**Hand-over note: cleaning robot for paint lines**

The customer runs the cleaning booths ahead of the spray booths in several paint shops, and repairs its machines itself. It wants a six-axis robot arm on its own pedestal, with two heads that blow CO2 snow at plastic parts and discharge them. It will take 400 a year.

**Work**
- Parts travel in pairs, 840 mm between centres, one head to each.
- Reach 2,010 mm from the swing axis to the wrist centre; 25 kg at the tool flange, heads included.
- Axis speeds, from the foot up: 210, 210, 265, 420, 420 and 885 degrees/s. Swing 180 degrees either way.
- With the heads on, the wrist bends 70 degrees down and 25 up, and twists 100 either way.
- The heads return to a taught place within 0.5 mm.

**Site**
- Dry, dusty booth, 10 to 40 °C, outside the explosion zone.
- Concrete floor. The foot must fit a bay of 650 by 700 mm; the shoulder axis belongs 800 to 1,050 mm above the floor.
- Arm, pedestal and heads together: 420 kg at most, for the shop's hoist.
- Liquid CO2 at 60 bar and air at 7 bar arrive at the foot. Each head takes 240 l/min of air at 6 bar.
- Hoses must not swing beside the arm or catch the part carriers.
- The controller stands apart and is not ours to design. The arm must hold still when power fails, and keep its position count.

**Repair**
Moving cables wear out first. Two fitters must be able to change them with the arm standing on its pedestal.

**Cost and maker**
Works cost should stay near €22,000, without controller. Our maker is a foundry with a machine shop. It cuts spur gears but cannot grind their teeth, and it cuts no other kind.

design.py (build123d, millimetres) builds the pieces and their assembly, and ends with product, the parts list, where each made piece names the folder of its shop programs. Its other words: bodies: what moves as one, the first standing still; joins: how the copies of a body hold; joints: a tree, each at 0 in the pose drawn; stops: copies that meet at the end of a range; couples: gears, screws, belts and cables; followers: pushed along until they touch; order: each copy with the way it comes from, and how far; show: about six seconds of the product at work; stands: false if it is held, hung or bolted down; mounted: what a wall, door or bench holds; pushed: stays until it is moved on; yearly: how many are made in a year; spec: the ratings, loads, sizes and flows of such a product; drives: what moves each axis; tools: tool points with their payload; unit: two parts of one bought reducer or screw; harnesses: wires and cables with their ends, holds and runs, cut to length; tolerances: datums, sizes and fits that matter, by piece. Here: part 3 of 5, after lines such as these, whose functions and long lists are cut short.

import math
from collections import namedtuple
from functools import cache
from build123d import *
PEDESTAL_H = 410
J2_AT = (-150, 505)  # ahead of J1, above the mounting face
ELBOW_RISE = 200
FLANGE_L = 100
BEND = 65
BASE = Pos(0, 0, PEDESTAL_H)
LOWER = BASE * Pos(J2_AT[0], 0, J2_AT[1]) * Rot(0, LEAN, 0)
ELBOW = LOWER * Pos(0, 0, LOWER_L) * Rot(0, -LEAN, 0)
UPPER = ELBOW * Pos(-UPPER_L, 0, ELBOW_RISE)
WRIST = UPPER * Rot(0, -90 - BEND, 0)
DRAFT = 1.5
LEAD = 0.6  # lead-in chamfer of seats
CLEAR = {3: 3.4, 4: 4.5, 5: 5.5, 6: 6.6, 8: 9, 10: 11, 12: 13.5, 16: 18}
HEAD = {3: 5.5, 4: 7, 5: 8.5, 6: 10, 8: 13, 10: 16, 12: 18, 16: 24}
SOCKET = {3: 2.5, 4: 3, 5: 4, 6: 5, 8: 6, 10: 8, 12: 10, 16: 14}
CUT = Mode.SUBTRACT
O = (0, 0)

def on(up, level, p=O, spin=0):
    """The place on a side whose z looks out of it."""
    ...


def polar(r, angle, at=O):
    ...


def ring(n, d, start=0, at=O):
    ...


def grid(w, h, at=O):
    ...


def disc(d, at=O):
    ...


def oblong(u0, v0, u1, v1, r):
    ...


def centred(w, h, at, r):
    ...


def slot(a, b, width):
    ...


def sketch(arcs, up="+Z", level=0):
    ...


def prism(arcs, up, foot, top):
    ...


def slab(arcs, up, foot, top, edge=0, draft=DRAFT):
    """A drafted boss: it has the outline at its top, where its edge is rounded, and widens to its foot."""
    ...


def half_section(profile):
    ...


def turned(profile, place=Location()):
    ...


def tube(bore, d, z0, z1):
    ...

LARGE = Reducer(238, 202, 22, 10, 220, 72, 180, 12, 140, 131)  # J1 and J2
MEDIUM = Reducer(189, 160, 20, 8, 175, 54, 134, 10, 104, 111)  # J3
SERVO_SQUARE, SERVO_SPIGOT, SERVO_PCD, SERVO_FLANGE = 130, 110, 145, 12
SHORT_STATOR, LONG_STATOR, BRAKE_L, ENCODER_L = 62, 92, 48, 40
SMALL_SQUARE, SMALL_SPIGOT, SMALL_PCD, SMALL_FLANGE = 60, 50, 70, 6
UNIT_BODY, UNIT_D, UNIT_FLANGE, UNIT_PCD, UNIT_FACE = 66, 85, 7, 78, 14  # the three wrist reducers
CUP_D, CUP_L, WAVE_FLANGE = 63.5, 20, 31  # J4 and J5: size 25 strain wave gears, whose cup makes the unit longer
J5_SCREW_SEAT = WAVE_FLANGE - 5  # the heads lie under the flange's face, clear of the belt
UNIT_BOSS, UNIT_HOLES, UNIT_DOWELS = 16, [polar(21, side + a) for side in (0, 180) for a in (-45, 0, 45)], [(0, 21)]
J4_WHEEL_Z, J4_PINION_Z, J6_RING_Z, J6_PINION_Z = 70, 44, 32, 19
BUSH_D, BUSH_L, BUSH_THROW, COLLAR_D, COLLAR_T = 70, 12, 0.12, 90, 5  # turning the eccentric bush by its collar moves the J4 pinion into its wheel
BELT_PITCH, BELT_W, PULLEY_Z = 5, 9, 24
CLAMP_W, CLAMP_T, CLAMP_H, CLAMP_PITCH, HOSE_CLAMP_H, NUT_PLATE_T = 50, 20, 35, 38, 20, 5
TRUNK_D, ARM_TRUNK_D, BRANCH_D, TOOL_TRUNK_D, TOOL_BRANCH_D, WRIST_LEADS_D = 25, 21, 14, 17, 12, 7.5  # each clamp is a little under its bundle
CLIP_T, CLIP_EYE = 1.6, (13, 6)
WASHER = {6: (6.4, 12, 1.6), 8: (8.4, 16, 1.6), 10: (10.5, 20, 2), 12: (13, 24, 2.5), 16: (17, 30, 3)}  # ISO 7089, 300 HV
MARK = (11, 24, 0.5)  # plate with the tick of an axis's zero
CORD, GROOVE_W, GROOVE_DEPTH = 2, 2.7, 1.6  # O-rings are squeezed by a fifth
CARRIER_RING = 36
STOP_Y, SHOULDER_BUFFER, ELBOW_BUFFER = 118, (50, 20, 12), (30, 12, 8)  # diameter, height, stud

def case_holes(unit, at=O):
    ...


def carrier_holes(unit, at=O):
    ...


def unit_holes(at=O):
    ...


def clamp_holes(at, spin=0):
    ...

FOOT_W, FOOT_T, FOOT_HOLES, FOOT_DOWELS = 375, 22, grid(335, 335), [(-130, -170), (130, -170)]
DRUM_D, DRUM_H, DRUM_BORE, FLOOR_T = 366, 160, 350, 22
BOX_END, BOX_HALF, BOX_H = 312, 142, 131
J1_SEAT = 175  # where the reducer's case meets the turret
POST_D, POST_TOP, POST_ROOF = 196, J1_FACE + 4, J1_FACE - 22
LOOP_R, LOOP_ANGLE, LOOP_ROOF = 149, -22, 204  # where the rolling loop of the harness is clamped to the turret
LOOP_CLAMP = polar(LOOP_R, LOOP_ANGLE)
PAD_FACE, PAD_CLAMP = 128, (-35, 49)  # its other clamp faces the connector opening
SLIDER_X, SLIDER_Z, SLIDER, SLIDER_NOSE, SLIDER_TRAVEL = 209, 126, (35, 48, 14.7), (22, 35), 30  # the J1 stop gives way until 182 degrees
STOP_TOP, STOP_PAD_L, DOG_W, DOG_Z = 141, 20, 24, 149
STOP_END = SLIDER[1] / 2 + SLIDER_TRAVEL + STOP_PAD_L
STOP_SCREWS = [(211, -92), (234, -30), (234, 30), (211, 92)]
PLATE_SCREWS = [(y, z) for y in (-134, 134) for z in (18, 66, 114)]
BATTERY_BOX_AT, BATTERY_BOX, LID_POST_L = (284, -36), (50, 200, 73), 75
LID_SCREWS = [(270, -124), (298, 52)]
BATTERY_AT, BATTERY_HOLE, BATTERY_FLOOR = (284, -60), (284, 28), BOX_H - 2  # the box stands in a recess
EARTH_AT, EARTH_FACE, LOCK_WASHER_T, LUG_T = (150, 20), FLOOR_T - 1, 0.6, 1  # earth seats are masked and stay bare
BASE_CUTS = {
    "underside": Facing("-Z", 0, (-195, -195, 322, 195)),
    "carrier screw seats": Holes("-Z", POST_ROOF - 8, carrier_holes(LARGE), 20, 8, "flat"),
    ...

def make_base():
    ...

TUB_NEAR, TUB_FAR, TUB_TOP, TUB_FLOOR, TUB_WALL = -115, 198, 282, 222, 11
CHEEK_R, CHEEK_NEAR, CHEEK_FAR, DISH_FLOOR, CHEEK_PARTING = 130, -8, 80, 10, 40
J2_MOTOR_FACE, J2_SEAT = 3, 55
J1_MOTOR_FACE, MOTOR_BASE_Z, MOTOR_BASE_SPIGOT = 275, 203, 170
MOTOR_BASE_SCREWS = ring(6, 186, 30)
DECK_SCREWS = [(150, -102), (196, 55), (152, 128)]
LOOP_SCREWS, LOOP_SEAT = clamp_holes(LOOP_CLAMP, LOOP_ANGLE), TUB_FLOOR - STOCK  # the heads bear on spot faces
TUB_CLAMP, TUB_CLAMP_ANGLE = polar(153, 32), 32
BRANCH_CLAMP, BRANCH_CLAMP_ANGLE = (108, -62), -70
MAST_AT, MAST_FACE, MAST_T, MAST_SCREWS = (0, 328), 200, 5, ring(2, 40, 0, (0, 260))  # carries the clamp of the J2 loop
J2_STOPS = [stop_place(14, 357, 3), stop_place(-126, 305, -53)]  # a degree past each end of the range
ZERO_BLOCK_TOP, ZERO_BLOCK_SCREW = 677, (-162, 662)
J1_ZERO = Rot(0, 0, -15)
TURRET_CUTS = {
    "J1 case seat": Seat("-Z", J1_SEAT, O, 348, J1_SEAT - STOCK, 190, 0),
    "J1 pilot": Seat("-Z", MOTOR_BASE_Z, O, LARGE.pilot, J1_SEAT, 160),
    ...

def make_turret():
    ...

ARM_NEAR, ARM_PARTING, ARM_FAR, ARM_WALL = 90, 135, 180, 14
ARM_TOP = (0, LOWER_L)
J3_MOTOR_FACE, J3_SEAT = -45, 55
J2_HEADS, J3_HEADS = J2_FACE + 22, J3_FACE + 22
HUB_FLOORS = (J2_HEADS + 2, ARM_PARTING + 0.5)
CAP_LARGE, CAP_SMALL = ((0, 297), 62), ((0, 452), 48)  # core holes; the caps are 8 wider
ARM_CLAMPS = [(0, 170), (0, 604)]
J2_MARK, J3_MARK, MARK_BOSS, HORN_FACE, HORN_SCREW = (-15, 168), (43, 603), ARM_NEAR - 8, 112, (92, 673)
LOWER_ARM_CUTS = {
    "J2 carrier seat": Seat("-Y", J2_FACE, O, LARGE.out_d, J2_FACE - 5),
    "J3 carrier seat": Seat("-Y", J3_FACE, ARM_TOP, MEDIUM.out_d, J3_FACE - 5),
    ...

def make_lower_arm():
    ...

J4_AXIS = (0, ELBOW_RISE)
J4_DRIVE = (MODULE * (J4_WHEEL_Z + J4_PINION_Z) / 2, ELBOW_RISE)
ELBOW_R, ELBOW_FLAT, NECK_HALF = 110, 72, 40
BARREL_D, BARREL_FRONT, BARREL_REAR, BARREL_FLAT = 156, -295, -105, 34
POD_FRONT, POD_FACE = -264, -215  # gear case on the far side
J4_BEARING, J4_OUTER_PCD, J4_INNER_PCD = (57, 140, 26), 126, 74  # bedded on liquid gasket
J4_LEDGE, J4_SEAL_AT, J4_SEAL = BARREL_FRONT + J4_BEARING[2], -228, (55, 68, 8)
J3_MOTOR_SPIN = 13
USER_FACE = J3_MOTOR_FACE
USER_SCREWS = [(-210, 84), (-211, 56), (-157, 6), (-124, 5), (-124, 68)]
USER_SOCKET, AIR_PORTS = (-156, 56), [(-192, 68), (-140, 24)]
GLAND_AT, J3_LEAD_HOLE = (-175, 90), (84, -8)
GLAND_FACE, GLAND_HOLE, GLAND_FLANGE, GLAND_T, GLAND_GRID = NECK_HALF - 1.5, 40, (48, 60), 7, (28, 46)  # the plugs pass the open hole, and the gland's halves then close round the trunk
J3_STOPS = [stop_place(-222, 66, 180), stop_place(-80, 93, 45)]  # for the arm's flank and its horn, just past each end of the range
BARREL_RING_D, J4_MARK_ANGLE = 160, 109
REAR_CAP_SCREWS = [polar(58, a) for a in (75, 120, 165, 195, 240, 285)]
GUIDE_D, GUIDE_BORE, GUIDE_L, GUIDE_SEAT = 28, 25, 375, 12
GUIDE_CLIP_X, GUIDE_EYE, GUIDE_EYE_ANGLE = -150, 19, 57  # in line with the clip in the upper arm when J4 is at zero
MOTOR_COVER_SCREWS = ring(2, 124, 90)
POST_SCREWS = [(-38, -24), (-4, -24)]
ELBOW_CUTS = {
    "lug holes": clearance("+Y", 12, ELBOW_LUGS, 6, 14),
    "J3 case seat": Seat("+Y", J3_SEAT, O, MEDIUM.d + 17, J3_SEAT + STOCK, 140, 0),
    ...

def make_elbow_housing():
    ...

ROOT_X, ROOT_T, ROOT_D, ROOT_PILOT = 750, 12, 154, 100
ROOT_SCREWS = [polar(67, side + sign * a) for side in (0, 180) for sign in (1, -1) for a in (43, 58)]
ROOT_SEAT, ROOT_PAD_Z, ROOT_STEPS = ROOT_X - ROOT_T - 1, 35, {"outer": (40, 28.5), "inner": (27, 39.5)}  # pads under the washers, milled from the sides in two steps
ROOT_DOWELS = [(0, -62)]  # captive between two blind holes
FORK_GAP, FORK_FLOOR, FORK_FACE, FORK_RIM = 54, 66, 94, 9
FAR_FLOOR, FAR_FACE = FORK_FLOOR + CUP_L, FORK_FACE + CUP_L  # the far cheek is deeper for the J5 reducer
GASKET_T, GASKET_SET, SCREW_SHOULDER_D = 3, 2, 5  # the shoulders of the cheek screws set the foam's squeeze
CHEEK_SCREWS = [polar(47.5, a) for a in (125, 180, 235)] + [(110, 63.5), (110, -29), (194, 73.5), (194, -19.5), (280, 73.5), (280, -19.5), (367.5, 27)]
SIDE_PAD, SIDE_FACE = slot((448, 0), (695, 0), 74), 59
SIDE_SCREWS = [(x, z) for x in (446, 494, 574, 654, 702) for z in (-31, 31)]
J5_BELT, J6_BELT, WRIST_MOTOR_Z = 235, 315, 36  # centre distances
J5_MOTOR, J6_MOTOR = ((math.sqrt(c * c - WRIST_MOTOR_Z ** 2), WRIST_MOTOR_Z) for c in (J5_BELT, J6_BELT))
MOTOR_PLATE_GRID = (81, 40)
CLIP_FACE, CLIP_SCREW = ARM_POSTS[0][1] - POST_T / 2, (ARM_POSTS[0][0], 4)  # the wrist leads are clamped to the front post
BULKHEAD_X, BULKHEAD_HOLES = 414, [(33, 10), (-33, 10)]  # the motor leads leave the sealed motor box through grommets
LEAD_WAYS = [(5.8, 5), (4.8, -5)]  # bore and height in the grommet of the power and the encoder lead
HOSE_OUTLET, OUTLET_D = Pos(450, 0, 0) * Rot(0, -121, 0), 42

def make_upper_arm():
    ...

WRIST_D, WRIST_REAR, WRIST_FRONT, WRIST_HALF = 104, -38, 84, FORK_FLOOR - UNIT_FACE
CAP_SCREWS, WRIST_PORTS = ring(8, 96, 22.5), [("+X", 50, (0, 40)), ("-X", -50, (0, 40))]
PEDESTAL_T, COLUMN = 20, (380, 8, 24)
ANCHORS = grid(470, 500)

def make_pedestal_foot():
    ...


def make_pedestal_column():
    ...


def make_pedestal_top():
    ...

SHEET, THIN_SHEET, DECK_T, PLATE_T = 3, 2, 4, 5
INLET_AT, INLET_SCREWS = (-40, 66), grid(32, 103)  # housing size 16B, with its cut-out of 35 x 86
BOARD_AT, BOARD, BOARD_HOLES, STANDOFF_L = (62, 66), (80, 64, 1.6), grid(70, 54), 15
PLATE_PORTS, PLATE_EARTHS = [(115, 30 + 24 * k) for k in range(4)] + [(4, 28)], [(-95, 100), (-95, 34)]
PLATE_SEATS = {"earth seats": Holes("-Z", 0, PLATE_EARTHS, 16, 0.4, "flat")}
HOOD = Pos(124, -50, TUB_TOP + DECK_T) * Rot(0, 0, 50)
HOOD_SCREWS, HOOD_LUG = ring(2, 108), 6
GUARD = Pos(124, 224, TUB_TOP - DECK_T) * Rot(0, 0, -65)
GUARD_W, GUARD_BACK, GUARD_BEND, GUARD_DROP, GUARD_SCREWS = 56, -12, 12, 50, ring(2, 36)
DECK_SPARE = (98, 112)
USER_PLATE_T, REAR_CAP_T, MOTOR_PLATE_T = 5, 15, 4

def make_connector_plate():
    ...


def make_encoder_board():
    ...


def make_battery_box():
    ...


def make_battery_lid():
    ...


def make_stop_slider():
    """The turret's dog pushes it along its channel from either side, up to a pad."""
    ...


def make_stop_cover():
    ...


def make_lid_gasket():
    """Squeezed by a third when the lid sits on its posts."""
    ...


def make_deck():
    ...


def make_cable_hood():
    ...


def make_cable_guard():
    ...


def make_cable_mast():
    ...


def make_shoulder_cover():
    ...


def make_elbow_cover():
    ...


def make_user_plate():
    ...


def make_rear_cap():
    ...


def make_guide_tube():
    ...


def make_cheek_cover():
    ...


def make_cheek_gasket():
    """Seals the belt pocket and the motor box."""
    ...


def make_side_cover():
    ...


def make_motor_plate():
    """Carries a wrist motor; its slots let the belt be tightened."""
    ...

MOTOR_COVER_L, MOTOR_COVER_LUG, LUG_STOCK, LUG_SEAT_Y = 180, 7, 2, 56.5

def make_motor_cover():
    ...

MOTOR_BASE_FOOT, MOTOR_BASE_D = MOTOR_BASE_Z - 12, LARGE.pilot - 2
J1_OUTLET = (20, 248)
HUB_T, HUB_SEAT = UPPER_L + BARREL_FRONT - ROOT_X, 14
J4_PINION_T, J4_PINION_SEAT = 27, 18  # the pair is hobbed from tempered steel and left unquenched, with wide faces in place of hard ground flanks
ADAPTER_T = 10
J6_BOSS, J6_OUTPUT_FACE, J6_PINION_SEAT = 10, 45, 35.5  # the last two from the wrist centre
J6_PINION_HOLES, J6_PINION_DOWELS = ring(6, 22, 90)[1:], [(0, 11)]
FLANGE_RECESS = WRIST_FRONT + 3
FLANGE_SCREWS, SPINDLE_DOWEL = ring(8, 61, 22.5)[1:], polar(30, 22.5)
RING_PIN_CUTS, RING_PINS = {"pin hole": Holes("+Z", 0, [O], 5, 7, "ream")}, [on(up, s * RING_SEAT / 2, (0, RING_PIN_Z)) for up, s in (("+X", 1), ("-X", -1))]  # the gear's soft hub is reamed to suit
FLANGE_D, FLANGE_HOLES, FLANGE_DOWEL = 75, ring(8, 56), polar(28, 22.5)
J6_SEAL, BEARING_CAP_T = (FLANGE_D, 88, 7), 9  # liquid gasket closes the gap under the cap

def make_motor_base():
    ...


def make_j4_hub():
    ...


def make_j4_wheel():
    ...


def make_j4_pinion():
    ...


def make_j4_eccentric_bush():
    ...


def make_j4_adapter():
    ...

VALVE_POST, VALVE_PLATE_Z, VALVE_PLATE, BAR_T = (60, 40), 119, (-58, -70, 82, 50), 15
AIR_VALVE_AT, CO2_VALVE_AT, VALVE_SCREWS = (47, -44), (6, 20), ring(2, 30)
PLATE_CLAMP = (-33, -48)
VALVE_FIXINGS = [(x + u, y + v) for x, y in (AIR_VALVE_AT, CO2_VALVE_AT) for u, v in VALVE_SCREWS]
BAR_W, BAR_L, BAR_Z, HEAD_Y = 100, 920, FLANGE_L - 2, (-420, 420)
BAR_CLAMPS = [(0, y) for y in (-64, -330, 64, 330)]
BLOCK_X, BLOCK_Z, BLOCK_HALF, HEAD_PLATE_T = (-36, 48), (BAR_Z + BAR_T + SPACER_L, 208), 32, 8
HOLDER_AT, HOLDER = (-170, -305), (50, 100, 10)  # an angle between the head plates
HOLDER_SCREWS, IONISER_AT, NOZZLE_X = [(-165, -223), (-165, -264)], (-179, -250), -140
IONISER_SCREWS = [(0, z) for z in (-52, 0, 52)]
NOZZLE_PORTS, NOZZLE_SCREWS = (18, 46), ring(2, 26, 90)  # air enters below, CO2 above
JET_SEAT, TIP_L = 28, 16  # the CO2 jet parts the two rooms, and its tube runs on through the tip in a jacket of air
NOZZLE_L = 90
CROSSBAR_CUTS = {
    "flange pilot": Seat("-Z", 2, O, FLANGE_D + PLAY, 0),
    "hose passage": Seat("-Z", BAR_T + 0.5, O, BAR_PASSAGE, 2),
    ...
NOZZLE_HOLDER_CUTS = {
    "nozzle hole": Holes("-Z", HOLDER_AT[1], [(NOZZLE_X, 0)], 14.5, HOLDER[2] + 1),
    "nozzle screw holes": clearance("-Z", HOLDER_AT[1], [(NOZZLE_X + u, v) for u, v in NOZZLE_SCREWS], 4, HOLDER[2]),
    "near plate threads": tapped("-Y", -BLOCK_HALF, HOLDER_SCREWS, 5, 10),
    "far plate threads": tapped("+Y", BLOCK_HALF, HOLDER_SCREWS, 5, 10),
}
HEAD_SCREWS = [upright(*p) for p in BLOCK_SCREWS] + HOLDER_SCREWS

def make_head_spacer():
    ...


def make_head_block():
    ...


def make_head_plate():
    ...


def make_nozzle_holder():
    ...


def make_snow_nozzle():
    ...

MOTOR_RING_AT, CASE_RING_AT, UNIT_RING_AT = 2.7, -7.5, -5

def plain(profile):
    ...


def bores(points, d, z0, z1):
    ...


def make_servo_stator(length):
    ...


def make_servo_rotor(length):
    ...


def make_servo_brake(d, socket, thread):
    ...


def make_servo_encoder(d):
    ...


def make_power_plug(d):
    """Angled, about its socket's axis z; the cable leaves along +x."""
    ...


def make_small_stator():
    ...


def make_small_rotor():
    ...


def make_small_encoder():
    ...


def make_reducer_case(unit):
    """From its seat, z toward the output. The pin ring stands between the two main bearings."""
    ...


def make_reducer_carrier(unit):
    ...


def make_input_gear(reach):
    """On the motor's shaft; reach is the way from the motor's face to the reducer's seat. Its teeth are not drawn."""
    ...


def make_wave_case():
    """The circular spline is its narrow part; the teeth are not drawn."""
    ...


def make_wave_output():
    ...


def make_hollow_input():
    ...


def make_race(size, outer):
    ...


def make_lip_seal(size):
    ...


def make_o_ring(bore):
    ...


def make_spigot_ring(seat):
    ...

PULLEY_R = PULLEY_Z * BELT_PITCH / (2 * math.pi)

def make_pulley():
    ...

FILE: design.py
def make_belt(centres):
    half = centres + math.pi * PULLEY_R

    def along(s, depth):
        if s >= half:
            x, y = along(s - half, depth)
            return centres - x, -y
        return (s, PULLEY_R - depth) if s < centres else polar(PULLEY_R - depth, 90 - math.degrees((s - centres) / PULLEY_R), (centres, 0))

    teeth = [along((k + 0.5) * BELT_PITCH + s, depth) for k in range(round(2 * half / BELT_PITCH)) for s, depth in ((-1.7, 0.57), (-0.7, 2.5), (0.7, 2.5), (1.7, 0.57))]
    with BuildPart() as belt:
        extrude(Face(sketch(slot(O, (centres, 0), 2 * PULLEY_R + 2.3)).outer_wire(), [Wire.make_polygon(teeth)]), BELT_W, dir=(0, 0, 1))
    return belt.part


# ---------------------------------------------------------------- bought: fittings and fasteners
def hexagon(across, z0, z1):
    return Solid.extrude(Face(Wire.make_polygon([(*p, z0) for p in ring(6, across / math.cos(math.pi / 6))])), (0, 0, z1 - z0))


@cache
def make_screw(standard, m, length):
    h = m if standard == "ISO4762" else 0.55 * m
    head = [(HEAD[m], 0), (HEAD[m], h, m / 10)] if standard == "ISO4762" else [(1.9 * m, 0), (1.9 * m, 0.15 * h), (1.6 * m, 0.6 * h), (m, h)]
    with BuildPart() as screw:
        revolve(half_section([(0, -length), (m, -length, min(0.12 * m, 0.6)), (m, 0), *head, (0, h)]), Axis.Z)
        if standard == SHOULDERED:
            extrude(sketch(disc(SCREW_SHOULDER_D)), THIN_SHEET + GASKET_SET, dir=(0, 0, -1))
        add(hexagon(SOCKET[m] if standard == "ISO4762" else SOCKET[m - 1], 0.45 * h, h), mode=CUT)
    return screw.part


def make_set_screw(m, length):
    with BuildPart() as screw:
        revolve(half_section([(0, -length), (m, -length, min(0.12 * m, 0.6)), (m, 0), (0, 0)]), Axis.Z)
        add(hexagon(m / 2, -2.3, 0), mode=CUT)
    return screw.part


def make_anchor():
    """The rod goes on 125 into the concrete; it is drawn down to the floor only."""
    with BuildPart() as anchor:
        revolve(half_section([(0, -PEDESTAL_T), (16, -PEDESTAL_T), (16, 0), (34, 0), (34, 3), (16, 3), (16, 26, 1), (0, 26)]), Axis.Z)
        add(hexagon(24, 3, 17))
    return anchor.part


def make_grease_plug():
    with BuildPart() as plug:
        revolve(half_section([(0, -8), (10, -8, 0.5), (10, 0), (14, 0), (14, 3, 0.5), (0, 3)]), Axis.Z)
        add(hexagon(5, -2, 3), mode=CUT)
    return plug.part


def make_fitting(thread, length, across, d, h, bore):
    """A gland, socket or hose fitting: a thread below z = 0, a hexagon, and a round body."""
    with BuildPart() as fitting:
        revolve(half_section([(0, -length), (thread, -length, 0.5), (thread, 0), (d, 0), (d, h, 1.5), (0, h)]), Axis.Z)
        add(hexagon(across, 0, 6))
        if bore:
            bores([O], bore, -length, h)
    return fitting.part


def make_gland_half():
    with BuildPart() as half:
        revolve(half_section([(ARM_TRUNK_D, -9, 1), (GLAND_HOLE - 0.3, -9, 1), (GLAND_HOLE - 0.3, 0), (35, 0), (35, 26, 1.5), (ARM_TRUNK_D, 26, 2)]), Axis.Z)
        extrude(sketch(centred(*GLAND_FLANGE, O, 10)), GLAND_T)
        bores(grid(*GLAND_GRID), CLEAR[4], 0, GLAND_T)
        split(bisect_by=Plane.XZ)
    return half.part


def make_lead_clip():
    """Its screw stands on the origin, and the leads run along x."""
    with BuildPart() as clip:
        extrude(sketch(oblong(-6, -6, 6, CLIP_EYE[0], 2)), CLIP_T)
        add(prism(disc(2 * CLIP_EYE[1] - 0.4, CLIP_EYE), "+X", -7, 7))
        add(prism(disc(WRIST_LEADS_D, CLIP_EYE), "+X", -7, 7), mode=CUT)
        bores([O], CLEAR[5], 0, CLIP_T)
    return clip.part

def make_guide_clip():
    """Grips the guide tube; its eye snaps shut round the leads, and is drawn closed."""
    eye = (GUIDE_EYE, 0)
    with BuildPart() as clip:
        extrude(sketch(disc(GUIDE_D + 4) + disc(WRIST_LEADS_D + 3, eye)), 7, both=True)
        bores([O], GUIDE_D - 0.2, -7, 7)
        bores([eye], WRIST_LEADS_D, -7, 7)
    return clip.part


def make_core_cap(d):
    return plain([(0, 2), (d + 8, 2, 1), (d + 8, 0), (d - 0.2, 0), (d - 0.2, -ARM_WALL - 0.3), (d + 1, -ARM_WALL - 0.3), (d - 1, -ARM_WALL - 4), (d - 3, -ARM_WALL - 4), (d - 3, 0), (0, 0)])


def make_grommet(*ways):
    with BuildPart() as grommet:
        revolve(half_section([(0, 2), (27, 2, 1), (27, 0), (24.6, 0), (24.6, -12, 1), (0, -12)]), Axis.Z)
        for d, y in ways:
            bores([(0, y)], d, -12, 2)
    return grommet.part


def make_standoff():
    with BuildPart() as standoff:
        add(hexagon(5.5, 0, STANDOFF_L))
        bores([O], 3, 0, STANDOFF_L)
    return standoff.part


def make_lid_post():
    with BuildPart() as post:
        add(hexagon(8, 0, LID_POST_L))
        add(prism(disc(5), "+Z", -8, 0))
        bores([O], 5, LID_POST_L - 12, LID_POST_L)
    return post.part


def make_stop_buffer(d, h, stud):
    return plain([(0, -stud), (8, -stud, LEAD), (8, 0), (d, 0), (d, h, 2), (0, h)])


def make_stop_pad():
    with BuildPart() as pad:
        extrude(sketch(centred(SLIDER[0] - 3, STOP_PAD_L, O, 6.5)), 14)
    return pad.part


@cache
def make_dowel(d, length):
    return plain([(0, 0), (d, 0, d / 10), (d, length, d / 10), (0, length)])


def make_diamond_pin(d, length):
    """The round half is driven in; the other half bears on two lands, toward +x and -x."""
    with BuildPart() as pin:
        revolve(half_section([(0, 0), (d + 0.02, 0, d / 10), (d + 0.02, length / 2), (d - 0.01, length / 2), (d - 0.01, length, d / 10), (0, length)]), Axis.Z)
        with BuildSketch(Plane.XY.offset(length / 2)):
            Circle(d)
            Polygon((0.8 * d, 0), (0, 0.38 * d), (-0.8 * d, 0), (0, -0.38 * d), align=None, mode=CUT)
        extrude(amount=length, mode=CUT)
    return pin.part


@cache
def make_washer(m):
    bore, d, t = WASHER[m]
    return plain(tube(bore, d, 0, t))


def make_zero_mark():
    w, length, t = MARK
    with BuildPart() as mark:
        extrude(sketch(centred(w, length, O, 1)), t)
        with Locations((0, 0, t)):
            Box(0.8, length, 0.4, mode=CUT)
    return mark.part


def make_round_mark(d):
    """Lies on a drum about x; its tick runs along the axis."""
    w, length, t = MARK
    with BuildPart() as mark:
        add(turned(tube(d, d + 2 * t, -w / 2, w / 2), on("+X", 0)))
        with Locations((0, 0, d / 2 + t)):
            Box(w, length, 8, mode=Mode.INTERSECT)
            Box(w, 0.8, 0.4, mode=CUT)
    return mark.part


def make_glide_liner():
    """Covers floor and wall wherever the J1 loop rolls."""
    d, z, t = DRUM_BORE, FLOOR_T, 0.5
    with BuildPart() as liner:
        revolve(Rot(0, 0, 55) * half_section([(228, z), (d, z, 5), (d, DRUM_H - 2), (d - 2 * t, DRUM_H - 2), (d - 2 * t, z + t, 5), (228, z + t)]), Axis.Z, 250)
    return liner.part


def make_outlet_sleeve():
    return plain([(32, 50, 2), (OUTLET_D + 0.6, 50, 1), (OUTLET_D + 0.6, 96, 1), (32, 96, 2)])


def make_nut_plate():
    with BuildPart() as plate:
        extrude(sketch(centred(CLAMP_W, CLAMP_T, O, 4)), NUT_PLATE_T)
        bores(clamp_holes(O), 5, 0, NUT_PLATE_T)
    return plate.part


def make_battery_socket():
    with BuildPart() as socket:
        add(make_fitting(16, 9, 22, 21, 12, 0))
        add(prism(centred(7.5, 4.5, (0, 4), 0.3), "+Z", 6, 12), mode=CUT)  # the free socket, for the new pack
    return socket.part


def make_nozzle_tip():
    with BuildPart() as tip:
        add(make_fitting(10, 7, 12, 11, TIP_L, 2.5))
        add(turned([(0, -7), (6.5, -7), (6.5, TIP_L - 8), (2.5, TIP_L - 2), (0, TIP_L - 2)]), mode=CUT)
    return tip.part


def make_co2_jet():
    """From its seat, z toward the mouth. The orifice lies in the threaded end."""
    mouth = JET_SEAT + TIP_L + 1
    with BuildPart() as jet:
        revolve(half_section([(0, -6), (5, -6, 0.5), (5, 0), (3, 0), (3, 24), (1.6, 27), (1.6, mouth), (0, mouth)]), Axis.Z)
        add(hexagon(6, 0, 4))
        bores([O], 0.8, -6, mouth)
    return jet.part


def make_grease_elbow():
    """The hose leaves along +x."""
    with BuildPart() as elbow:
        add(make_fitting(10, 7, 14, 13, 22, 0))
        add(prism(disc(11, (0, 15)), "+X", 0, 20))
        add([prism(disc(4), "+Z", -7, 17.5), prism(disc(3.5, (0, 15)), "+X", 0, 20)], mode=CUT)
    return elbow.part


def make_cable_clamp(d, h=CLAMP_H):
    """The cable runs along y. Both halves are drawn as one piece."""
    with BuildPart() as clamp:
        extrude(sketch(oblong(-CLAMP_W / 2, -CLAMP_T / 2, CLAMP_W / 2, CLAMP_T / 2, 4)), h)
        add(prism(disc(d, (0, h / 2)), "+Y", -CLAMP_T, CLAMP_T), mode=CUT)
        bores(clamp_holes(O), CLEAR[5], 0, h)
    return clamp.part


def make_inlet_housing():
    with BuildPart() as housing:
        extrude(sketch(oblong(-21.5, -56.5, 21.5, 56.5, 4)), 6)
        extrude(sketch(oblong(-21.5, -46.5, 21.5, 46.5, 5)), 29)
        extrude(sketch(oblong(-17, -42, 17, 42, 2)), 29, mode=CUT)
        bores(INLET_SCREWS, CLEAR[4], 0, 6)
    return housing.part


def make_inlet_insert():
    with BuildPart() as insert:
        extrude(sketch(oblong(-17, -42, 17, 42, 2), "+Z", -10), 39)
    return insert.part


def make_inlet_hood():
    with BuildPart() as hood:
        loft([sketch(oblong(-21.5, y0, 21.5, y1, 5), "+Z", z) for z, y0, y1 in ((29, -46.5, 46.5), (58, -46.5, 46.5), (88, -40, 20))], ruled=True)
        add(turned([(0, 88), (40, 88), (40, 116), (36, 116), (36, 134, 3), (0, 134)], Pos(0, -12)))
        add(Pos(0, -12) * hexagon(41, 90, 100))
        add([prism(slot((y, 35), (0.6 * y, 58), 11), "+X", -25, 25) for y in (-36, 36)])  # locking levers
    return hood.part


def make_battery():
    with BuildPart() as pack:
        extrude(sketch(oblong(-8, -43, 8, 43, 4)), 3)
        add(slab(oblong(-16, -29, 16, 29, 5), "+Z", 0, 32, 3, 0))
        bores(ring(2, 74, 90), CLEAR[4], 0, 3)
    return pack.part


def make_air_valve():
    with BuildPart() as valve:
        extrude(sketch(oblong(-25, -22, 25, 22, 2)), 45)
        add([turned([(0, 45), (9, 45), (9, 70), (14, 70), (14, 82), (10, 82), (10, 104), (13, 104), (13, 114, 1), (0, 114)], Pos(*p)) for p in ring(2, 16)])
        bores(VALVE_SCREWS, 5, 0, 13)
    return valve.part


def make_co2_valve():
    with BuildPart() as valve:
        extrude(sketch(oblong(-28, -22, 28, 22, 4)), 30)
        revolve(half_section([(0, 30), (44, 30), (44, 44), (60, 44, 3), (60, 90, 6), (30, 90), (30, 98, 2), (0, 98)]), Axis.Z)
        bores(ring(16, 62), 6, 64, 90)  # ribs of the coil's cap
        bores(VALVE_SCREWS, 5, 0, 13)
    return valve.part


def make_ioniser():
    """About the middle of its bracket, which lies on z = 0."""
    with BuildPart() as ioniser:
        add(prism(oblong(-50, -12, -11, 15, 4), "+Y", -66, 66))
        add([prism(oblong(-52, -14, -9, 17, 4), "+Y", s * 66, s * 80) for s in (-1, 1)])  # end caps
        add([prism(disc(10, (-7, 9)), "+Y", s * 62, s * 82) for s in (-1, 1)])  # emitter sleeves
        extrude(sketch(oblong(-20, -60, 7, 60, 2)), 3)
        bores(IONISER_SCREWS, CLEAR[4], 0, 3)
    return ioniser.part


# ---------------------------------------------------------------- places
J1_MOTOR, J1_REDUCER = BASE * on("-Z", J1_MOTOR_FACE), BASE * on("-Z", J1_SEAT)
J2_MOTOR, J2_REDUCER = BASE * on("+Y", J2_MOTOR_FACE, J2_AT), BASE * on("+Y", J2_SEAT, J2_AT)
J3_MOTOR, J3_REDUCER = ELBOW * on("+Y", J3_MOTOR_FACE, O, J3_MOTOR_SPIN), ELBOW * on("+Y", J3_SEAT)
J1_BRAKE = J1_MOTOR * Pos(0, 0, -SHORT_STATOR) * Rot(0, 0, 135)
J2_BRAKE = J2_MOTOR * Pos(0, 0, -LONG_STATOR)
J3_BRAKE = J3_MOTOR * Pos(0, 0, -SHORT_STATOR) * Rot(0, 0, 5 - J3_MOTOR_SPIN)
BRAKES, ENCODERS = {"J1": (100, 54, 23), "J2": (116, 88, 28), "J3": (112, 58, 23)}, {"J1": 60, "J2": 88, "J3": 88}
J1_ENCODER, J2_ENCODER, J3_ENCODER = (brake * Pos(0, 0, -BRAKE_L) * Rot(0, 0, spin) for brake, spin in ((J1_BRAKE, -20), (J2_BRAKE, 48), (J3_BRAKE, 35)))
POWER_PLUGS = [brake * on("+X", BRAKES[axis][1], (0, -24), spin) for axis, brake, spin in (("J1", J1_BRAKE, 180), ("J2", J2_BRAKE, 0), ("J3", J3_BRAKE, 90))]
J4_REDUCER, J4_MESH = ELBOW * on("+X", POD_FACE + COLLAR_T, J4_DRIVE), Rot(0, 0, 180 / J4_PINION_Z)
J4_MOTOR = ELBOW * on("-X", POD_FACE + COLLAR_T + WAVE_FLANGE + ADAPTER_T, J4_DRIVE, 180)
J4_BEARING_AT, J4_HUB_AT = ELBOW * on("-X", J4_LEDGE, J4_AXIS), ELBOW * on("-X", BARREL_FRONT, J4_AXIS)
J5_REDUCER, J5_MOTOR_AT = UPPER * on("+Y", FORK_FLOOR), UPPER * on("+Y", FAR_FLOOR, J5_MOTOR, 180)
J6_REDUCER, J6_MOTOR_AT = UPPER * on("-Y", -FORK_FLOOR), UPPER * on("-Y", -FORK_FLOOR, J6_MOTOR)
J5_SLOPE, J6_SLOPE = (Rot(0, 0, s * math.degrees(math.asin(WRIST_MOTOR_Z / c))) for s, c in ((-1, J5_BELT), (1, J6_BELT)))
SMALL_MOTORS = [J4_MOTOR, J5_MOTOR_AT, J6_MOTOR_AT]
PULLEYS = [at * slope * Pos(0, 0, 14) for at, slope in ((J5_REDUCER * Pos(0, 0, CUP_L), J5_SLOPE), (J5_MOTOR_AT, J5_SLOPE), (J6_REDUCER, J6_SLOPE), (J6_MOTOR_AT, J6_SLOPE))]
INLET, BOARD_PLACE = BASE * on("+X", BOX_END + PLATE_T, INLET_AT), BASE * on("-X", BOX_END - STANDOFF_L, BOARD_AT)
MOTOR_COVER, REAR_CAP = ELBOW * on("+X", POD_FACE - 1, J4_DRIVE), ELBOW * on("+X", BARREL_REAR, J4_AXIS)
AIR_VALVE, CO2_VALVE = (ELBOW * on("+Z", VALVE_PLATE_Z + BAR_T, p) for p in (AIR_VALVE_AT, CO2_VALVE_AT))
PORTS = [ELBOW * on("-Y", USER_FACE - USER_PLATE_T, p) for p in AIR_PORTS] + [BASE * on("+X", BOX_END + PLATE_T, p) for p in PLATE_PORTS]
USER_SOCKET_AT = ELBOW * on("-Y", USER_FACE - USER_PLATE_T, USER_SOCKET)
GLAND, GROMMET = ELBOW * on("+Y", GLAND_FACE, GLAND_AT), ELBOW * on("-Y", J3_MOTOR_FACE, J3_LEAD_HOLE)
TRUNK_CLAMPS = [BASE * on("+X", PAD_FACE, PAD_CLAMP, 90), BASE * on("-Z", LOOP_ROOF, LOOP_CLAMP, -LOOP_ANGLE), BASE * on("+Z", TUB_FLOOR, TUB_CLAMP, TUB_CLAMP_ANGLE),
                BASE * on("+Y", MAST_FACE + MAST_T, MAST_AT), *(LOWER * on("+Y", ARM_FAR, p) for p in ARM_CLAMPS)]
BRANCH_CLAMP_AT = BASE * on("+Z", TUB_FLOOR, BRANCH_CLAMP, BRANCH_CLAMP_ANGLE)
GREASE_PLUGS = [BASE * on("-Y", -63, J1_OUTLET), BASE * on("-Y", J2_MOTOR_FACE, TURRET_CUTS["J2 grease inlet"].points[0]),
                LOWER * on("+Y", HUB_FLOORS[0]), LOWER * on("+Y", HUB_FLOORS[1], ARM_TOP), ELBOW * on("+Z", ELBOW_FLAT, ELBOW_CUTS["J3 grease inlet"].points[0]),
                *(ELBOW * on("+Y", 138, p) for p in ELBOW_CUTS["J4 grease ports"].points)]
GREASE_ELBOW = BASE * on("-Z", POST_ROOF - 2, O, -50)
LEAD_CLIP, GUIDE_CLIP = UPPER * on("-Y", CLIP_FACE, CLIP_SCREW), ELBOW * on("+X", GUIDE_CLIP_X, J4_AXIS, GUIDE_EYE_ANGLE)
J6_PINION_AT, BULKHEADS = WRIST * on("-Y", 0), [UPPER * on("+X", BULKHEAD_X, p) for p in BULKHEAD_HOLES]
BATTERY_SOCKET, LID_Z = BASE * on("+Z", BATTERY_FLOOR, BATTERY_HOLE), BATTERY_FLOOR + LID_POST_L
EARTHS = [BASE * on("+Z", EARTH_FACE, EARTH_AT), *(BASE * on("-X", BOX_END + PLATE_SEATS["earth seats"].depth, p) for p in PLATE_EARTHS)]
ZERO_MARKS = [BASE * J1_ZERO * on("+Z", STOP_TOP + PLATE_T, (232, 0), 90), BASE * Pos(J2_AT[0] + J2_MARK[0], DISH_FLOOR, ZERO_BLOCK_TOP) * Rot(DRAFT, 0, 0) * Pos(0, 46),
              LOWER * on("-Y", MARK_BOSS, J2_MARK), LOWER * on("-Y", ARM_NEAR, J3_MARK)]
HUB_MARK, BARREL_MARK = (ELBOW * Pos(BARREL_FRONT + x, 0, ELBOW_RISE) * Rot(J4_MARK_ANGLE, 0, 0) for x in (-9, 6))
HEADS = [WRIST * Rot(0, 90 + BEND, 0) * Pos(0, y, 0) for y in HEAD_Y]
HEAD_SIDES = [(head, up, s * (BLOCK_HALF + HEAD_PLATE_T), s) for head in HEADS for up, s in (("-Y", -1), ("+Y", 1))]
HOSE_CLAMPS = [WRIST * on("+Z", BAR_Z + BAR_T, p) for p in BAR_CLAMPS]
PLATE_CLAMP_AT = ELBOW * on("+Z", VALVE_PLATE_Z + BAR_T, PLATE_CLAMP)
JETS = [head * on("+X", NOZZLE_X + 16, (0, HOLDER_AT[1] + HOLDER[2] + z)) for head in HEADS for z in NOZZLE_PORTS]
STOPS = [BASE * place for place in J2_STOPS] + [ELBOW * place for place in J3_STOPS]
TIPS = [head * on("-Z", HOLDER_AT[1] + HOLDER[2], (NOZZLE_X, 0)) for head in HEADS]
NOZZLE_EARTHS = [head * on("+Z", HOLDER_AT[1] + HOLDER[2] + NOZZLE_L, (NOZZLE_X, 0)) for head in HEADS]
SET_SCREWS = [at * on("+X", 15, (0, 6)) for at in PULLEYS]
IONISERS = [head * on(up, y, IONISER_AT) for head, up, y, s in HEAD_SIDES]


def seats(frame, up, level, points):
    return [frame * on(up, level, p) for p in points]


def clamp_seats(*clamps):
    return [p for clamp in clamps for p in seats(clamp, "+Z", CLAMP_H, clamp_holes(O))]


WASHERS = {  # name: body, thread, places
    "Base washer": ("base", 16, seats(BASE, "+Z", FOOT_T, FOOT_HOLES)),
    "J2 carrier washer": ("lower arm", 12, seats(LOWER, "+Y", J2_HEADS, carrier_holes(LARGE))),
    "J3 carrier washer": ("lower arm", 10, seats(LOWER, "+Y", J3_HEADS, carrier_holes(MEDIUM, ARM_TOP))),
    "Root washer": ("upper arm", 8, seats(UPPER, "-X", ROOT_SEAT, ROOT_SCREWS)),  # the screws are tightened to 25 N m
    "J5 output washer": ("wrist", 6, seats(WRIST, "-Y", WRIST_HALF - 7, UNIT_HOLES)),
}
DOWELS = {  # name: body, the copy that it is driven into, diameter, length, places of the middles
    "Base dowel": ("base", "Pedestal top-1", 12, 30, seats(BASE, "+Z", 0, FOOT_DOWELS)),
    "J4 pinion dowel": ("J4 pinion", "J4 reducer flexspline-1", 6, 12, seats(J4_REDUCER * J4_MESH * on("-Z", -UNIT_FACE), "+Z", 0, UNIT_DOWELS)),
    "Root dowel": ("upper arm", "J4 hub-1", 8, 20, seats(UPPER, "-X", ROOT_X, ROOT_DOWELS)),
    "J5 output dowel": ("wrist", "J5 reducer flexspline-1", 6, 12, seats(WRIST, "-Y", WRIST_HALF, UNIT_DOWELS)),
    "J6 pinion dowel": ("J6 pinion", "J6 reducer output-1", 5, 12, seats(J6_PINION_AT, "-Z", J6_OUTPUT_FACE, J6_PINION_DOWELS)),
    "Ring gear pin": ("flange", "J6 spindle-1", 5, 12, [WRIST * at * Pos(0, 0, -0.5) for at in RING_PINS]),
    "Flange dowel": ("flange", "J6 spindle-1", 5, 10, seats(WRIST, "+Z", FLANGE_RECESS - 2.2, [SPINDLE_DOWEL])),
}
DIAMOND_PINS = ("J4 pinion dowel", "Root dowel", "J5 output dowel", "J6 pinion dowel")  # a pilot centres these joints, so the pin only clocks them


def washers(name):
    _, m, places = WASHERS[name]
    return [place * make_washer(m) for place in places]


def on_washers(name):
    _, m, places = WASHERS[name]
    return [place * Pos(0, 0, WASHER[m][2]) for place in places]


def dowels(name):
    *_, d, length, places = DOWELS[name]
    pin = make_diamond_pin(d, length) if name in DIAMOND_PINS else make_dowel(d, length)
    return [place * Pos(0, 0, -length / 2) * pin for place in places]


CAP, BUTTON = "ISO4762", "ISO7380"  # the screws of reducers, gears and bearings are of class 12.9, and go in with a thread lock that seals
SHOULDERED = "button head shoulder screw"  # tightened to 1 N m
SCREWS = {  # name: body, standard, thread, length, places of the heads
    "Base bolt": ("base", CAP, 16, 45, on_washers("Base washer")),
    "J1 carrier screw": ("base", CAP, 12, 40, seats(BASE, "-Z", POST_ROOF, carrier_holes(LARGE))),
    "Base clamp screw": ("base", CAP, 5, 45, clamp_seats(TRUNK_CLAMPS[0])),
    "Earth screw": ("base", CAP, 5, 8, [at * Pos(0, 0, LOCK_WASHER_T + LUG_T) for at in EARTHS]),
    "Stop cover screw": ("base", CAP, 8, 16, seats(BASE, "+Z", STOP_TOP + PLATE_T, STOP_SCREWS)),
    "Connector plate screw": ("base", CAP, 5, 12, seats(BASE, "+X", BOX_END + PLATE_T, PLATE_SCREWS)),
    "Inlet screw": ("base", CAP, 4, 10, seats(INLET, "+Z", 6, INLET_SCREWS)),
    "Standoff screw": ("base", CAP, 3, 10, seats(BOARD_PLACE, "-Z", -STANDOFF_L - PLATE_T, BOARD_HOLES)),
    "Board screw": ("base", CAP, 3, 10, seats(BOARD_PLACE, "+Z", BOARD[2], BOARD_HOLES)),
    "Battery screw": ("base", BUTTON, 4, 8, seats(BASE, "+Z", BATTERY_FLOOR + 3, BASE_CUTS["battery threads"].points)),
    "Lid screw": ("base", CAP, 5, 10, seats(BASE, "+Z", LID_Z + THIN_SHEET, LID_SCREWS)),
    "J1 case screw": ("turret", CAP, 10, 40, seats(J1_REDUCER, "+Z", LARGE.flange, case_holes(LARGE))),
    "J2 case screw": ("turret", CAP, 10, 40, seats(J2_REDUCER, "+Z", LARGE.flange, case_holes(LARGE))),
    "Motor base screw": ("turret", CAP, 6, 16, seats(BASE, "-Z", MOTOR_BASE_FOOT + 6.5, MOTOR_BASE_SCREWS)),
    "J1 motor screw": ("turret", CAP, 8, 25, seats(J1_MOTOR, "-Z", -SERVO_FLANGE, ring(4, SERVO_PCD, 45))),
    "J2 motor screw": ("turret", CAP, 8, 25, seats(J2_MOTOR, "-Z", -SERVO_FLANGE, ring(4, SERVO_PCD, 45))),
    "Loop clamp screw": ("turret", CAP, 5, 55, seats(BASE, "+Z", LOOP_SEAT, LOOP_SCREWS)),
    "Zero block screw": ("turret", CAP, 10, 12, seats(BASE, "-Y", DISH_FLOOR, [ZERO_BLOCK_SCREW])),
    "Deck accessory screw": ("turret", CAP, 5, 8, seats(BASE, "+Z", TUB_TOP + DECK_T, [DECK_SPARE])),
    "Tub clamp screw": ("turret", CAP, 5, 45, clamp_seats(TRUNK_CLAMPS[2], BRANCH_CLAMP_AT)),
    "Mast screw": ("turret", CAP, 6, 16, seats(BASE, "+Y", MAST_FACE + MAST_T, MAST_SCREWS)),
    "Mast clamp screw": ("turret", CAP, 5, 40, clamp_seats(TRUNK_CLAMPS[3])),
    "Deck screw, thread lock": ("turret", CAP, 5, 12, seats(BASE, "+Z", TUB_TOP + DECK_T, DECK_SCREWS)),
    "Hood screw": ("turret", CAP, 4, 10, seats(BASE * HOOD, "+Z", HOOD_LUG, HOOD_SCREWS)),
    "Guard screw, thread lock": ("turret", CAP, 4, 8, seats(BASE * GUARD, "+Z", 2 * DECK_T, GUARD_SCREWS)),
    "J1 gear screw": ("J1 rotor", CAP, 6, 80, [J1_REDUCER * Pos(0, 0, -2)]),
    "J2 gear screw": ("J2 rotor", CAP, 6, 30, [J2_REDUCER * Pos(0, 0, -2)]),
    "J3 gear screw": ("J3 rotor", CAP, 6, 80, [J3_REDUCER * Pos(0, 0, -2)]),
    "J2 carrier screw": ("lower arm", CAP, 12, 40, on_washers("J2 carrier washer")),
    "J3 carrier screw": ("lower arm", CAP, 10, 40, on_washers("J3 carrier washer")),
    "Horn screw": ("lower arm", CAP, 8, 12, seats(LOWER, "-Y", HORN_FACE, [HORN_SCREW])),
    "Hub cover screw": ("lower arm", BUTTON, 4, 10, seats(LOWER, "+Y", ARM_FAR + THIN_SHEET, LOWER_ARM_CUTS["cover threads"].points)),
    "Arm clamp screw": ("lower arm", CAP, 5, 45, clamp_seats(*TRUNK_CLAMPS[4:])),
    "J3 case screw": ("elbow", CAP, 8, 35, seats(J3_REDUCER, "+Z", MEDIUM.flange, case_holes(MEDIUM))),
    "J3 motor screw": ("elbow", CAP, 8, 25, seats(J3_MOTOR, "-Z", -SERVO_FLANGE, ring(4, SERVO_PCD, 45))),
    "J4 bearing screw": ("elbow", CAP, 6, 30, seats(J4_BEARING_AT, "+Z", J4_BEARING[2] - 6.5, ring(8, J4_OUTER_PCD, 22.5))),
    "J4 drive screw": ("elbow", CAP, 4, 55, seats(J4_REDUCER, "+Z", WAVE_FLANGE + ADAPTER_T, unit_holes((0, -BUSH_THROW)))),
    "J4 motor screw": ("elbow", CAP, 4, 12, seats(J4_MOTOR, "-Z", -SMALL_FLANGE, ring(4, SMALL_PCD, 45))),
    "Motor cover screw": ("elbow", CAP, 5, 16, seats(MOTOR_COVER, "+Z", MOTOR_COVER_LUG, MOTOR_COVER_SCREWS)),
    "Rear cap screw": ("elbow", CAP, 5, 25, seats(REAR_CAP, "+Z", REAR_CAP_T, REAR_CAP_SCREWS)),
    "Gland screw, thread lock": ("elbow", CAP, 4, 16, seats(GLAND, "+Z", GLAND_T, grid(*GLAND_GRID))),
    "User plate screw": ("elbow", CAP, 4, 12, seats(ELBOW, "-Y", USER_FACE - USER_PLATE_T, USER_SCREWS)),
    "Post screw": ("elbow", CAP, 6, 65, seats(ELBOW, "+Z", VALVE_PLATE_Z + BAR_T - 7, POST_SCREWS)),
    "Valve screw": ("elbow", CAP, 5, 25, seats(ELBOW, "-Z", VALVE_PLATE_Z, VALVE_FIXINGS)),
    "Tool clamp screw": ("elbow", CAP, 5, 45, clamp_seats(PLATE_CLAMP_AT)),
    "J4 pinion screw": ("J4 pinion", CAP, 6, 25, seats(J4_REDUCER * J4_MESH, "-Z", -UNIT_FACE - J4_PINION_SEAT, UNIT_HOLES)),
    "J4 hub screw": ("upper arm", CAP, 6, 50, seats(J4_HUB_AT, "+Z", HUB_SEAT, ring(12, J4_INNER_PCD))),
    "Root screw": ("upper arm", CAP, 8, 30, on_washers("Root washer")),
    "Lead clip screw, thread lock": ("upper arm", BUTTON, 5, 10, [LEAD_CLIP * Pos(0, 0, CLIP_T)]),
    "J5 reducer screw": ("upper arm", CAP, 4, 35, seats(J5_REDUCER, "+Z", J5_SCREW_SEAT, unit_holes())),
    "J6 reducer screw": ("upper arm", CAP, 4, 16, seats(J6_REDUCER, "+Z", UNIT_FLANGE, unit_holes())),
    "J5 motor screw": ("upper arm", CAP, 4, 10, seats(J5_MOTOR_AT, "-Z", -SMALL_FLANGE, ring(4, SMALL_PCD, 45))),
    "J6 motor screw": ("upper arm", CAP, 4, 10, seats(J6_MOTOR_AT, "-Z", -SMALL_FLANGE, ring(4, SMALL_PCD, 45))),
    "J5 plate screw": ("upper arm", CAP, 4, 10, seats(J5_MOTOR_AT, "+Z", MOTOR_PLATE_T, grid(*MOTOR_PLATE_GRID))),
    "J6 plate screw": ("upper arm", CAP, 4, 10, seats(J6_MOTOR_AT, "+Z", MOTOR_PLATE_T, grid(*MOTOR_PLATE_GRID))),
    "Far cheek screw": ("upper arm", SHOULDERED, 4, 10, seats(UPPER, "+Y", FAR_FACE + GASKET_SET + THIN_SHEET, CHEEK_SCREWS)),
    "Near cheek screw": ("upper arm", SHOULDERED, 4, 10, seats(UPPER, "-Y", -FORK_FACE - GASKET_SET - THIN_SHEET, CHEEK_SCREWS)),
    "Far side screw": ("upper arm", BUTTON, 4, 10, seats(UPPER, "+Y", SIDE_FACE + SHEET, SIDE_SCREWS)),
    "Near side screw": ("upper arm", BUTTON, 4, 10, seats(UPPER, "-Y", -SIDE_FACE - SHEET, SIDE_SCREWS)),
    "J5 output screw": ("wrist", CAP, 6, 16, on_washers("J5 output washer")),
    "Bearing cap screw": ("wrist", CAP, 3, 16, seats(WRIST, "+Z", WRIST_FRONT + BEARING_CAP_T, CAP_SCREWS)),
    "J6 pinion screw": ("J6 pinion", CAP, 4, 16, seats(J6_PINION_AT, "-Z", J6_PINION_SEAT, J6_PINION_HOLES)),
    "Flange screw": ("flange", CAP, 4, 16, seats(WRIST, "+Z", FLANGE_L - 5, FLANGE_SCREWS)),
    "Crossbar screw": ("flange", CAP, 4, 20, seats(WRIST, "+Z", BAR_Z + BAR_T, FLANGE_HOLES)),
    "Hose clamp screw": ("flange", CAP, 5, 30, [p for at in HOSE_CLAMPS for p in seats(at, "+Z", HOSE_CLAMP_H, clamp_holes(O))]),
    "Spacer screw": ("flange", CAP, 6, 70, seats(WRIST, "-Z", BAR_Z, CROSSBAR_CUTS["spacer screw holes"].points)),
    "Head screw": ("flange", CAP, 5, 16, [p for head, up, y, s in HEAD_SIDES for p in seats(head, up, y, HEAD_SCREWS)]),
    "Ioniser screw, thread lock": ("flange", BUTTON, 4, 10, [p for at in IONISERS for p in seats(at, "+Z", 3, IONISER_SCREWS)]),
    "Nozzle screw": ("flange", CAP, 4, 16, [p for head in HEADS for p in seats(head, "-Z", HOLDER_AT[1], NOZZLE_HOLDER_CUTS["nozzle screw holes"].points)]),
    "Nozzle earth screw": ("flange", CAP, 5, 10, [at * Pos(0, 0, LOCK_WASHER_T + LUG_T) for at in NOZZLE_EARTHS]),
}

FASTENERS = {**SCREWS, **WASHERS, **DOWELS}


def screws(name):
    _, standard, m, length, places = SCREWS[name]
    return [place * make_screw(standard, m, length) for place in places]


if __name__ == "__main__":
    large_case, large_carrier = make_reducer_case(LARGE), make_reducer_carrier(LARGE)
    short_stator, short_rotor, long_gear = make_servo_stator(SHORT_STATOR), make_servo_rotor(SHORT_STATOR), make_input_gear(J3_SEAT - J3_MOTOR_FACE)
    small_stator, small_rotor, small_encoder = make_small_stator(), make_small_rotor(), make_small_encoder()
    wave_output, pulley, zero_mark, stop_pad = make_wave_output(), make_pulley(), make_zero_mark(), make_stop_pad()
    anchor, standoff, clamp, buffer, grease_plug, power_plug = make_anchor(), make_standoff(), make_cable_clamp(TRUNK_D), make_stop_buffer(*SHOULDER_BUFFER), make_grease_plug(), make_power_plug(BRAKES["J1"][2])
    motor_ring, case_ring, unit_ring = make_spigot_ring(SERVO_SPIGOT), make_spigot_ring(LARGE.pilot), make_spigot_ring(UNIT_BODY)
    cheek_cover, side_cover, spacer, block, head_plate = make_cheek_cover(), make_side_cover(), make_head_spacer(), make_head_block(), make_head_plate()
    holder, nozzle, ioniser, cheek_gasket, gland_half = make_nozzle_holder(), make_snow_nozzle(), make_ioniser(), make_cheek_gasket(), make_gland_half()
    assembly = Compound(children=[
        make_pedestal_foot(),  # Pedestal foot-1
        Pos(0, 0, PEDESTAL_T) * make_pedestal_column(),  # Pedestal column-1
        Pos(0, 0, PEDESTAL_H - PEDESTAL_T) * make_pedestal_top(),  # Pedestal top-1
        *[Pos(*p, PEDESTAL_T) * anchor for p in ANCHORS],  # Floor anchor
        BASE * make_base(),  # Base-1
        *[at * plain(tube(5.3, 10, 0, LOCK_WASHER_T)) for at in EARTHS + NOZZLE_EARTHS],  # Earth lock washer
        BASE * make_glide_liner(),  # Glide liner-1
        BASE * Pos(SLIDER_X, 0, SLIDER_Z) * make_stop_slider(),  # Stop slider-1
        *[BASE * Pos(SLIDER_X, s * (STOP_END - STOP_PAD_L / 2), SLIDER_Z) * stop_pad for s in (-1, 1)],  # Stop pad
        BASE * on("+Z", STOP_TOP) * make_stop_cover(),  # Stop cover-1
        BASE * on("+X", BOX_END) * make_connector_plate(),  # Connector plate-1
        INLET * make_inlet_housing(),  # Inlet housing-1
        INLET * make_inlet_insert(),  # Inlet insert-1
        INLET * make_inlet_hood(),  # Inlet hood-1
        *[BOARD_PLACE * Pos(*p, -STANDOFF_L) * standoff for p in BOARD_HOLES],  # Standoff
        BOARD_PLACE * make_encoder_board(),  # Encoder board-1
        BASE * on("+Z", BATTERY_FLOOR, BATTERY_AT) * make_battery(),  # Backup battery-1
        BATTERY_SOCKET * make_battery_socket(),  # Battery socket-1
        BASE * on("+Z", BATTERY_FLOOR, BATTERY_BOX_AT) * make_battery_box(),  # Battery box-1
        *[at * make_lid_post() for at in seats(BASE, "+Z", BATTERY_FLOOR, LID_SCREWS)],  # Lid post
        BASE * on("+Z", LID_Z - SHEET) * make_lid_gasket(),  # Lid gasket-1
        BASE * on("+Z", LID_Z) * make_battery_lid(),  # Battery lid-1
        BASE * make_turret(),  # Turret-1
        BASE * make_motor_base(),  # Motor base-1
        BASE * on("+Z", TUB_TOP) * make_deck(),  # Deck-1
        BASE * HOOD * make_cable_hood(),  # Cable hood-1
        BASE * GUARD * make_cable_guard(),  # Cable guard-1
        BASE * on("-Y", MAST_FACE + MAST_T) * make_cable_mast(),  # Cable mast-1
        J1_REDUCER * large_case,  # J1 reducer case-1
        J1_REDUCER * large_carrier,  # J1 reducer carrier-1
        J1_MOTOR * long_gear,  # J1 input gear-1
        J1_MOTOR * short_stator,  # J1 motor stator-1
        J1_MOTOR * short_rotor,  # J1 motor rotor-1
        J1_BRAKE * make_servo_brake(*BRAKES["J1"]),  # J1 motor brake-1
        J1_ENCODER * make_servo_encoder(ENCODERS["J1"]),  # J1 motor encoder-1
        J2_REDUCER * large_case,  # J2 reducer case-1
        LOWER * on("+Y", J2_SEAT) * large_carrier,  # J2 reducer carrier-1
        J2_MOTOR * make_input_gear(J2_SEAT - J2_MOTOR_FACE),  # J2 input gear-1
        J2_MOTOR * make_servo_stator(LONG_STATOR),  # J2 motor stator-1
        J2_MOTOR * make_servo_rotor(LONG_STATOR),  # J2 motor rotor-1
        J2_BRAKE * make_servo_brake(*BRAKES["J2"]),  # J2 motor brake-1
        J2_ENCODER * make_servo_encoder(ENCODERS["J2"]),  # J2 motor encoder-1
        LOWER * make_lower_arm(),  # Lower arm-1
        LOWER * on("-Y", ARM_NEAR, CAP_LARGE[0]) * make_core_cap(CAP_LARGE[1]),  # Large core cap-1
        LOWER * on("-Y", ARM_NEAR, CAP_SMALL[0]) * make_core_cap(CAP_SMALL[1]),  # Small core cap-1
        LOWER * on("+Y", ARM_FAR) * make_shoulder_cover(),  # Shoulder cover-1
        LOWER * on("+Y", ARM_FAR, ARM_TOP) * make_elbow_cover(),  # Elbow cover-1
        J3_REDUCER * make_reducer_case(MEDIUM),  # J3 reducer case-1
        LOWER * on("+Y", J3_SEAT, ARM_TOP) * make_reducer_carrier(MEDIUM),  # J3 reducer carrier-1
        J3_MOTOR * long_gear,  # J3 input gear-1
        J3_MOTOR * short_stator,  # J3 motor stator-1
        J3_MOTOR * short_rotor,  # J3 motor rotor-1
        J3_BRAKE * make_servo_brake(*BRAKES["J3"]),  # J3 motor brake-1
        J3_ENCODER * make_servo_encoder(ENCODERS["J3"]),  # J3 motor encoder-1
        *[at * power_plug for at in POWER_PLUGS[::2]],  # Power plug
        POWER_PLUGS[1] * make_power_plug(BRAKES["J2"][2]),  # J2 power plug-1
        *[at * Pos(0, 0, MOTOR_RING_AT) * motor_ring for at in (J1_MOTOR, J2_MOTOR, J3_MOTOR)],  # Motor O ring
        *[at * Pos(0, 0, CASE_RING_AT) * case_ring for at in (J1_REDUCER, J2_REDUCER)],  # Large case O ring
        J3_REDUCER * Pos(0, 0, CASE_RING_AT) * make_spigot_ring(MEDIUM.pilot),  # Small case O ring-1
        *[at * Pos(0, 0, unit.face - GROOVE_DEPTH + CORD / 2) * make_o_ring(CARRIER_RING) for at, unit in ((J1_REDUCER, LARGE), (J2_REDUCER, LARGE), (J3_REDUCER, MEDIUM))],  # Carrier O ring
        BASE * Pos(0, 0, MOTOR_BASE_Z + GROOVE_DEPTH / 2) * make_o_ring(MOTOR_BASE_SPIGOT + GROOVE_DEPTH - CORD),  # Motor base O ring-1
        *[at * Pos(0, 0, UNIT_RING_AT) * unit_ring for at in (J4_REDUCER, J5_REDUCER, J6_REDUCER)],  # Wrist reducer O ring
        ELBOW * make_elbow_housing(),  # Elbow housing-1
        ELBOW * on("-Y", USER_FACE) * make_user_plate(),  # User plate-1
        USER_SOCKET_AT * make_fitting(20, 9, 27, 33, 22, 0),  # User socket-1
        *[at * make_fitting(10, 7, 17, 15, 14, 4) for at in PORTS[:4]],  # Air port
        PORTS[4] * make_fitting(14, 7, 19, 18, 14, 8),  # Process air port-1
        PORTS[5] * make_fitting(10, 7, 14, 12, 14, 2),  # CO2 port-1
        PORTS[6] * make_fitting(10, 7, 14, 6.5, 16, 2),  # Grease nipple-1
        GREASE_ELBOW * make_grease_elbow(),  # Grease elbow-1
        *[GLAND * Rot(0, 0, a) * gland_half for a in (0, 180)],  # Cable gland
        GROMMET * make_grommet((9, 0)),  # Grommet-1
        *[at * make_grommet(*LEAD_WAYS) for at in BULKHEADS],  # Lead grommet
        REAR_CAP * make_rear_cap(),  # Rear cap-1
        REAR_CAP * on("-Z", GUIDE_SEAT) * make_guide_tube(),  # Guide tube-1
        GUIDE_CLIP * make_guide_clip(),  # Guide clip-1
        MOTOR_COVER * make_motor_cover(),  # Motor cover-1
        ELBOW * on("+X", J4_SEAL_AT, J4_AXIS) * make_lip_seal(J4_SEAL),  # J4 seal-1
        J4_BEARING_AT * make_race(J4_BEARING, True),  # J4 bearing outer ring-1
        J4_BEARING_AT * make_race(J4_BEARING, False),  # J4 bearing inner ring-1
        ELBOW * on("+X", J4_LEDGE, J4_AXIS) * make_j4_wheel(),  # J4 wheel-1
        J4_HUB_AT * make_j4_hub(),  # J4 hub-1
        J4_HUB_AT * on("-Y", 15 - ROOT_D / 2, (0, 12)) * make_dowel(10, 40),  # Zero pin-1
        J4_REDUCER * Pos(0, -BUSH_THROW, -BUSH_L) * make_j4_eccentric_bush(),  # J4 eccentric bush-1
        J4_REDUCER * make_wave_case(),  # J4 reducer case-1
        J4_REDUCER * J4_MESH * wave_output,  # J4 reducer flexspline-1
        J4_REDUCER * Rot(0, 0, 180) * make_hollow_input(),  # J4 wave generator-1
        J4_REDUCER * J4_MESH * on("-Z", -UNIT_FACE) * make_j4_pinion(),  # J4 pinion-1
        J4_REDUCER * Pos(0, 0, WAVE_FLANGE) * make_j4_adapter(),  # J4 adapter-1
        *[at * small_stator for at in SMALL_MOTORS],  # Wrist motor stator
        *[at * slope * small_rotor for at, slope in zip(SMALL_MOTORS, (Location(), J5_SLOPE, J6_SLOPE))],  # Wrist motor rotor
        *[at * small_encoder for at in SMALL_MOTORS],  # Wrist motor encoder
        UPPER * make_upper_arm(),  # Upper arm-1
        UPPER * HOSE_OUTLET * make_outlet_sleeve(),  # Outlet sleeve-1
        LEAD_CLIP * make_lead_clip(),  # Lead clip-1
        *[UPPER * on("-Y", y) * cheek_gasket for y in (-FORK_FACE, FAR_FACE + GASKET_T)],  # Cheek gasket
        *[UPPER * on("-Y", y) * cheek_cover for y in (-FORK_FACE - GASKET_SET, FAR_FACE + GASKET_SET + THIN_SHEET)],  # Cheek cover
        *[UPPER * on("-Y", y) * side_cover for y in (-SIDE_FACE, SIDE_FACE + SHEET)],  # Side cover
        *[at * make_motor_plate() for at in SMALL_MOTORS[1:]],  # Motor plate
        *[at * pulley for at in PULLEYS],  # Pulley
        *[at * make_set_screw(4, 6) for at in SET_SCREWS],  # Pulley set screw, thread lock
        PULLEYS[0] * Pos(0, 0, 1.5) * make_belt(J5_BELT),  # J5 belt-1
        PULLEYS[2] * Pos(0, 0, 1.5) * make_belt(J6_BELT),  # J6 belt-1
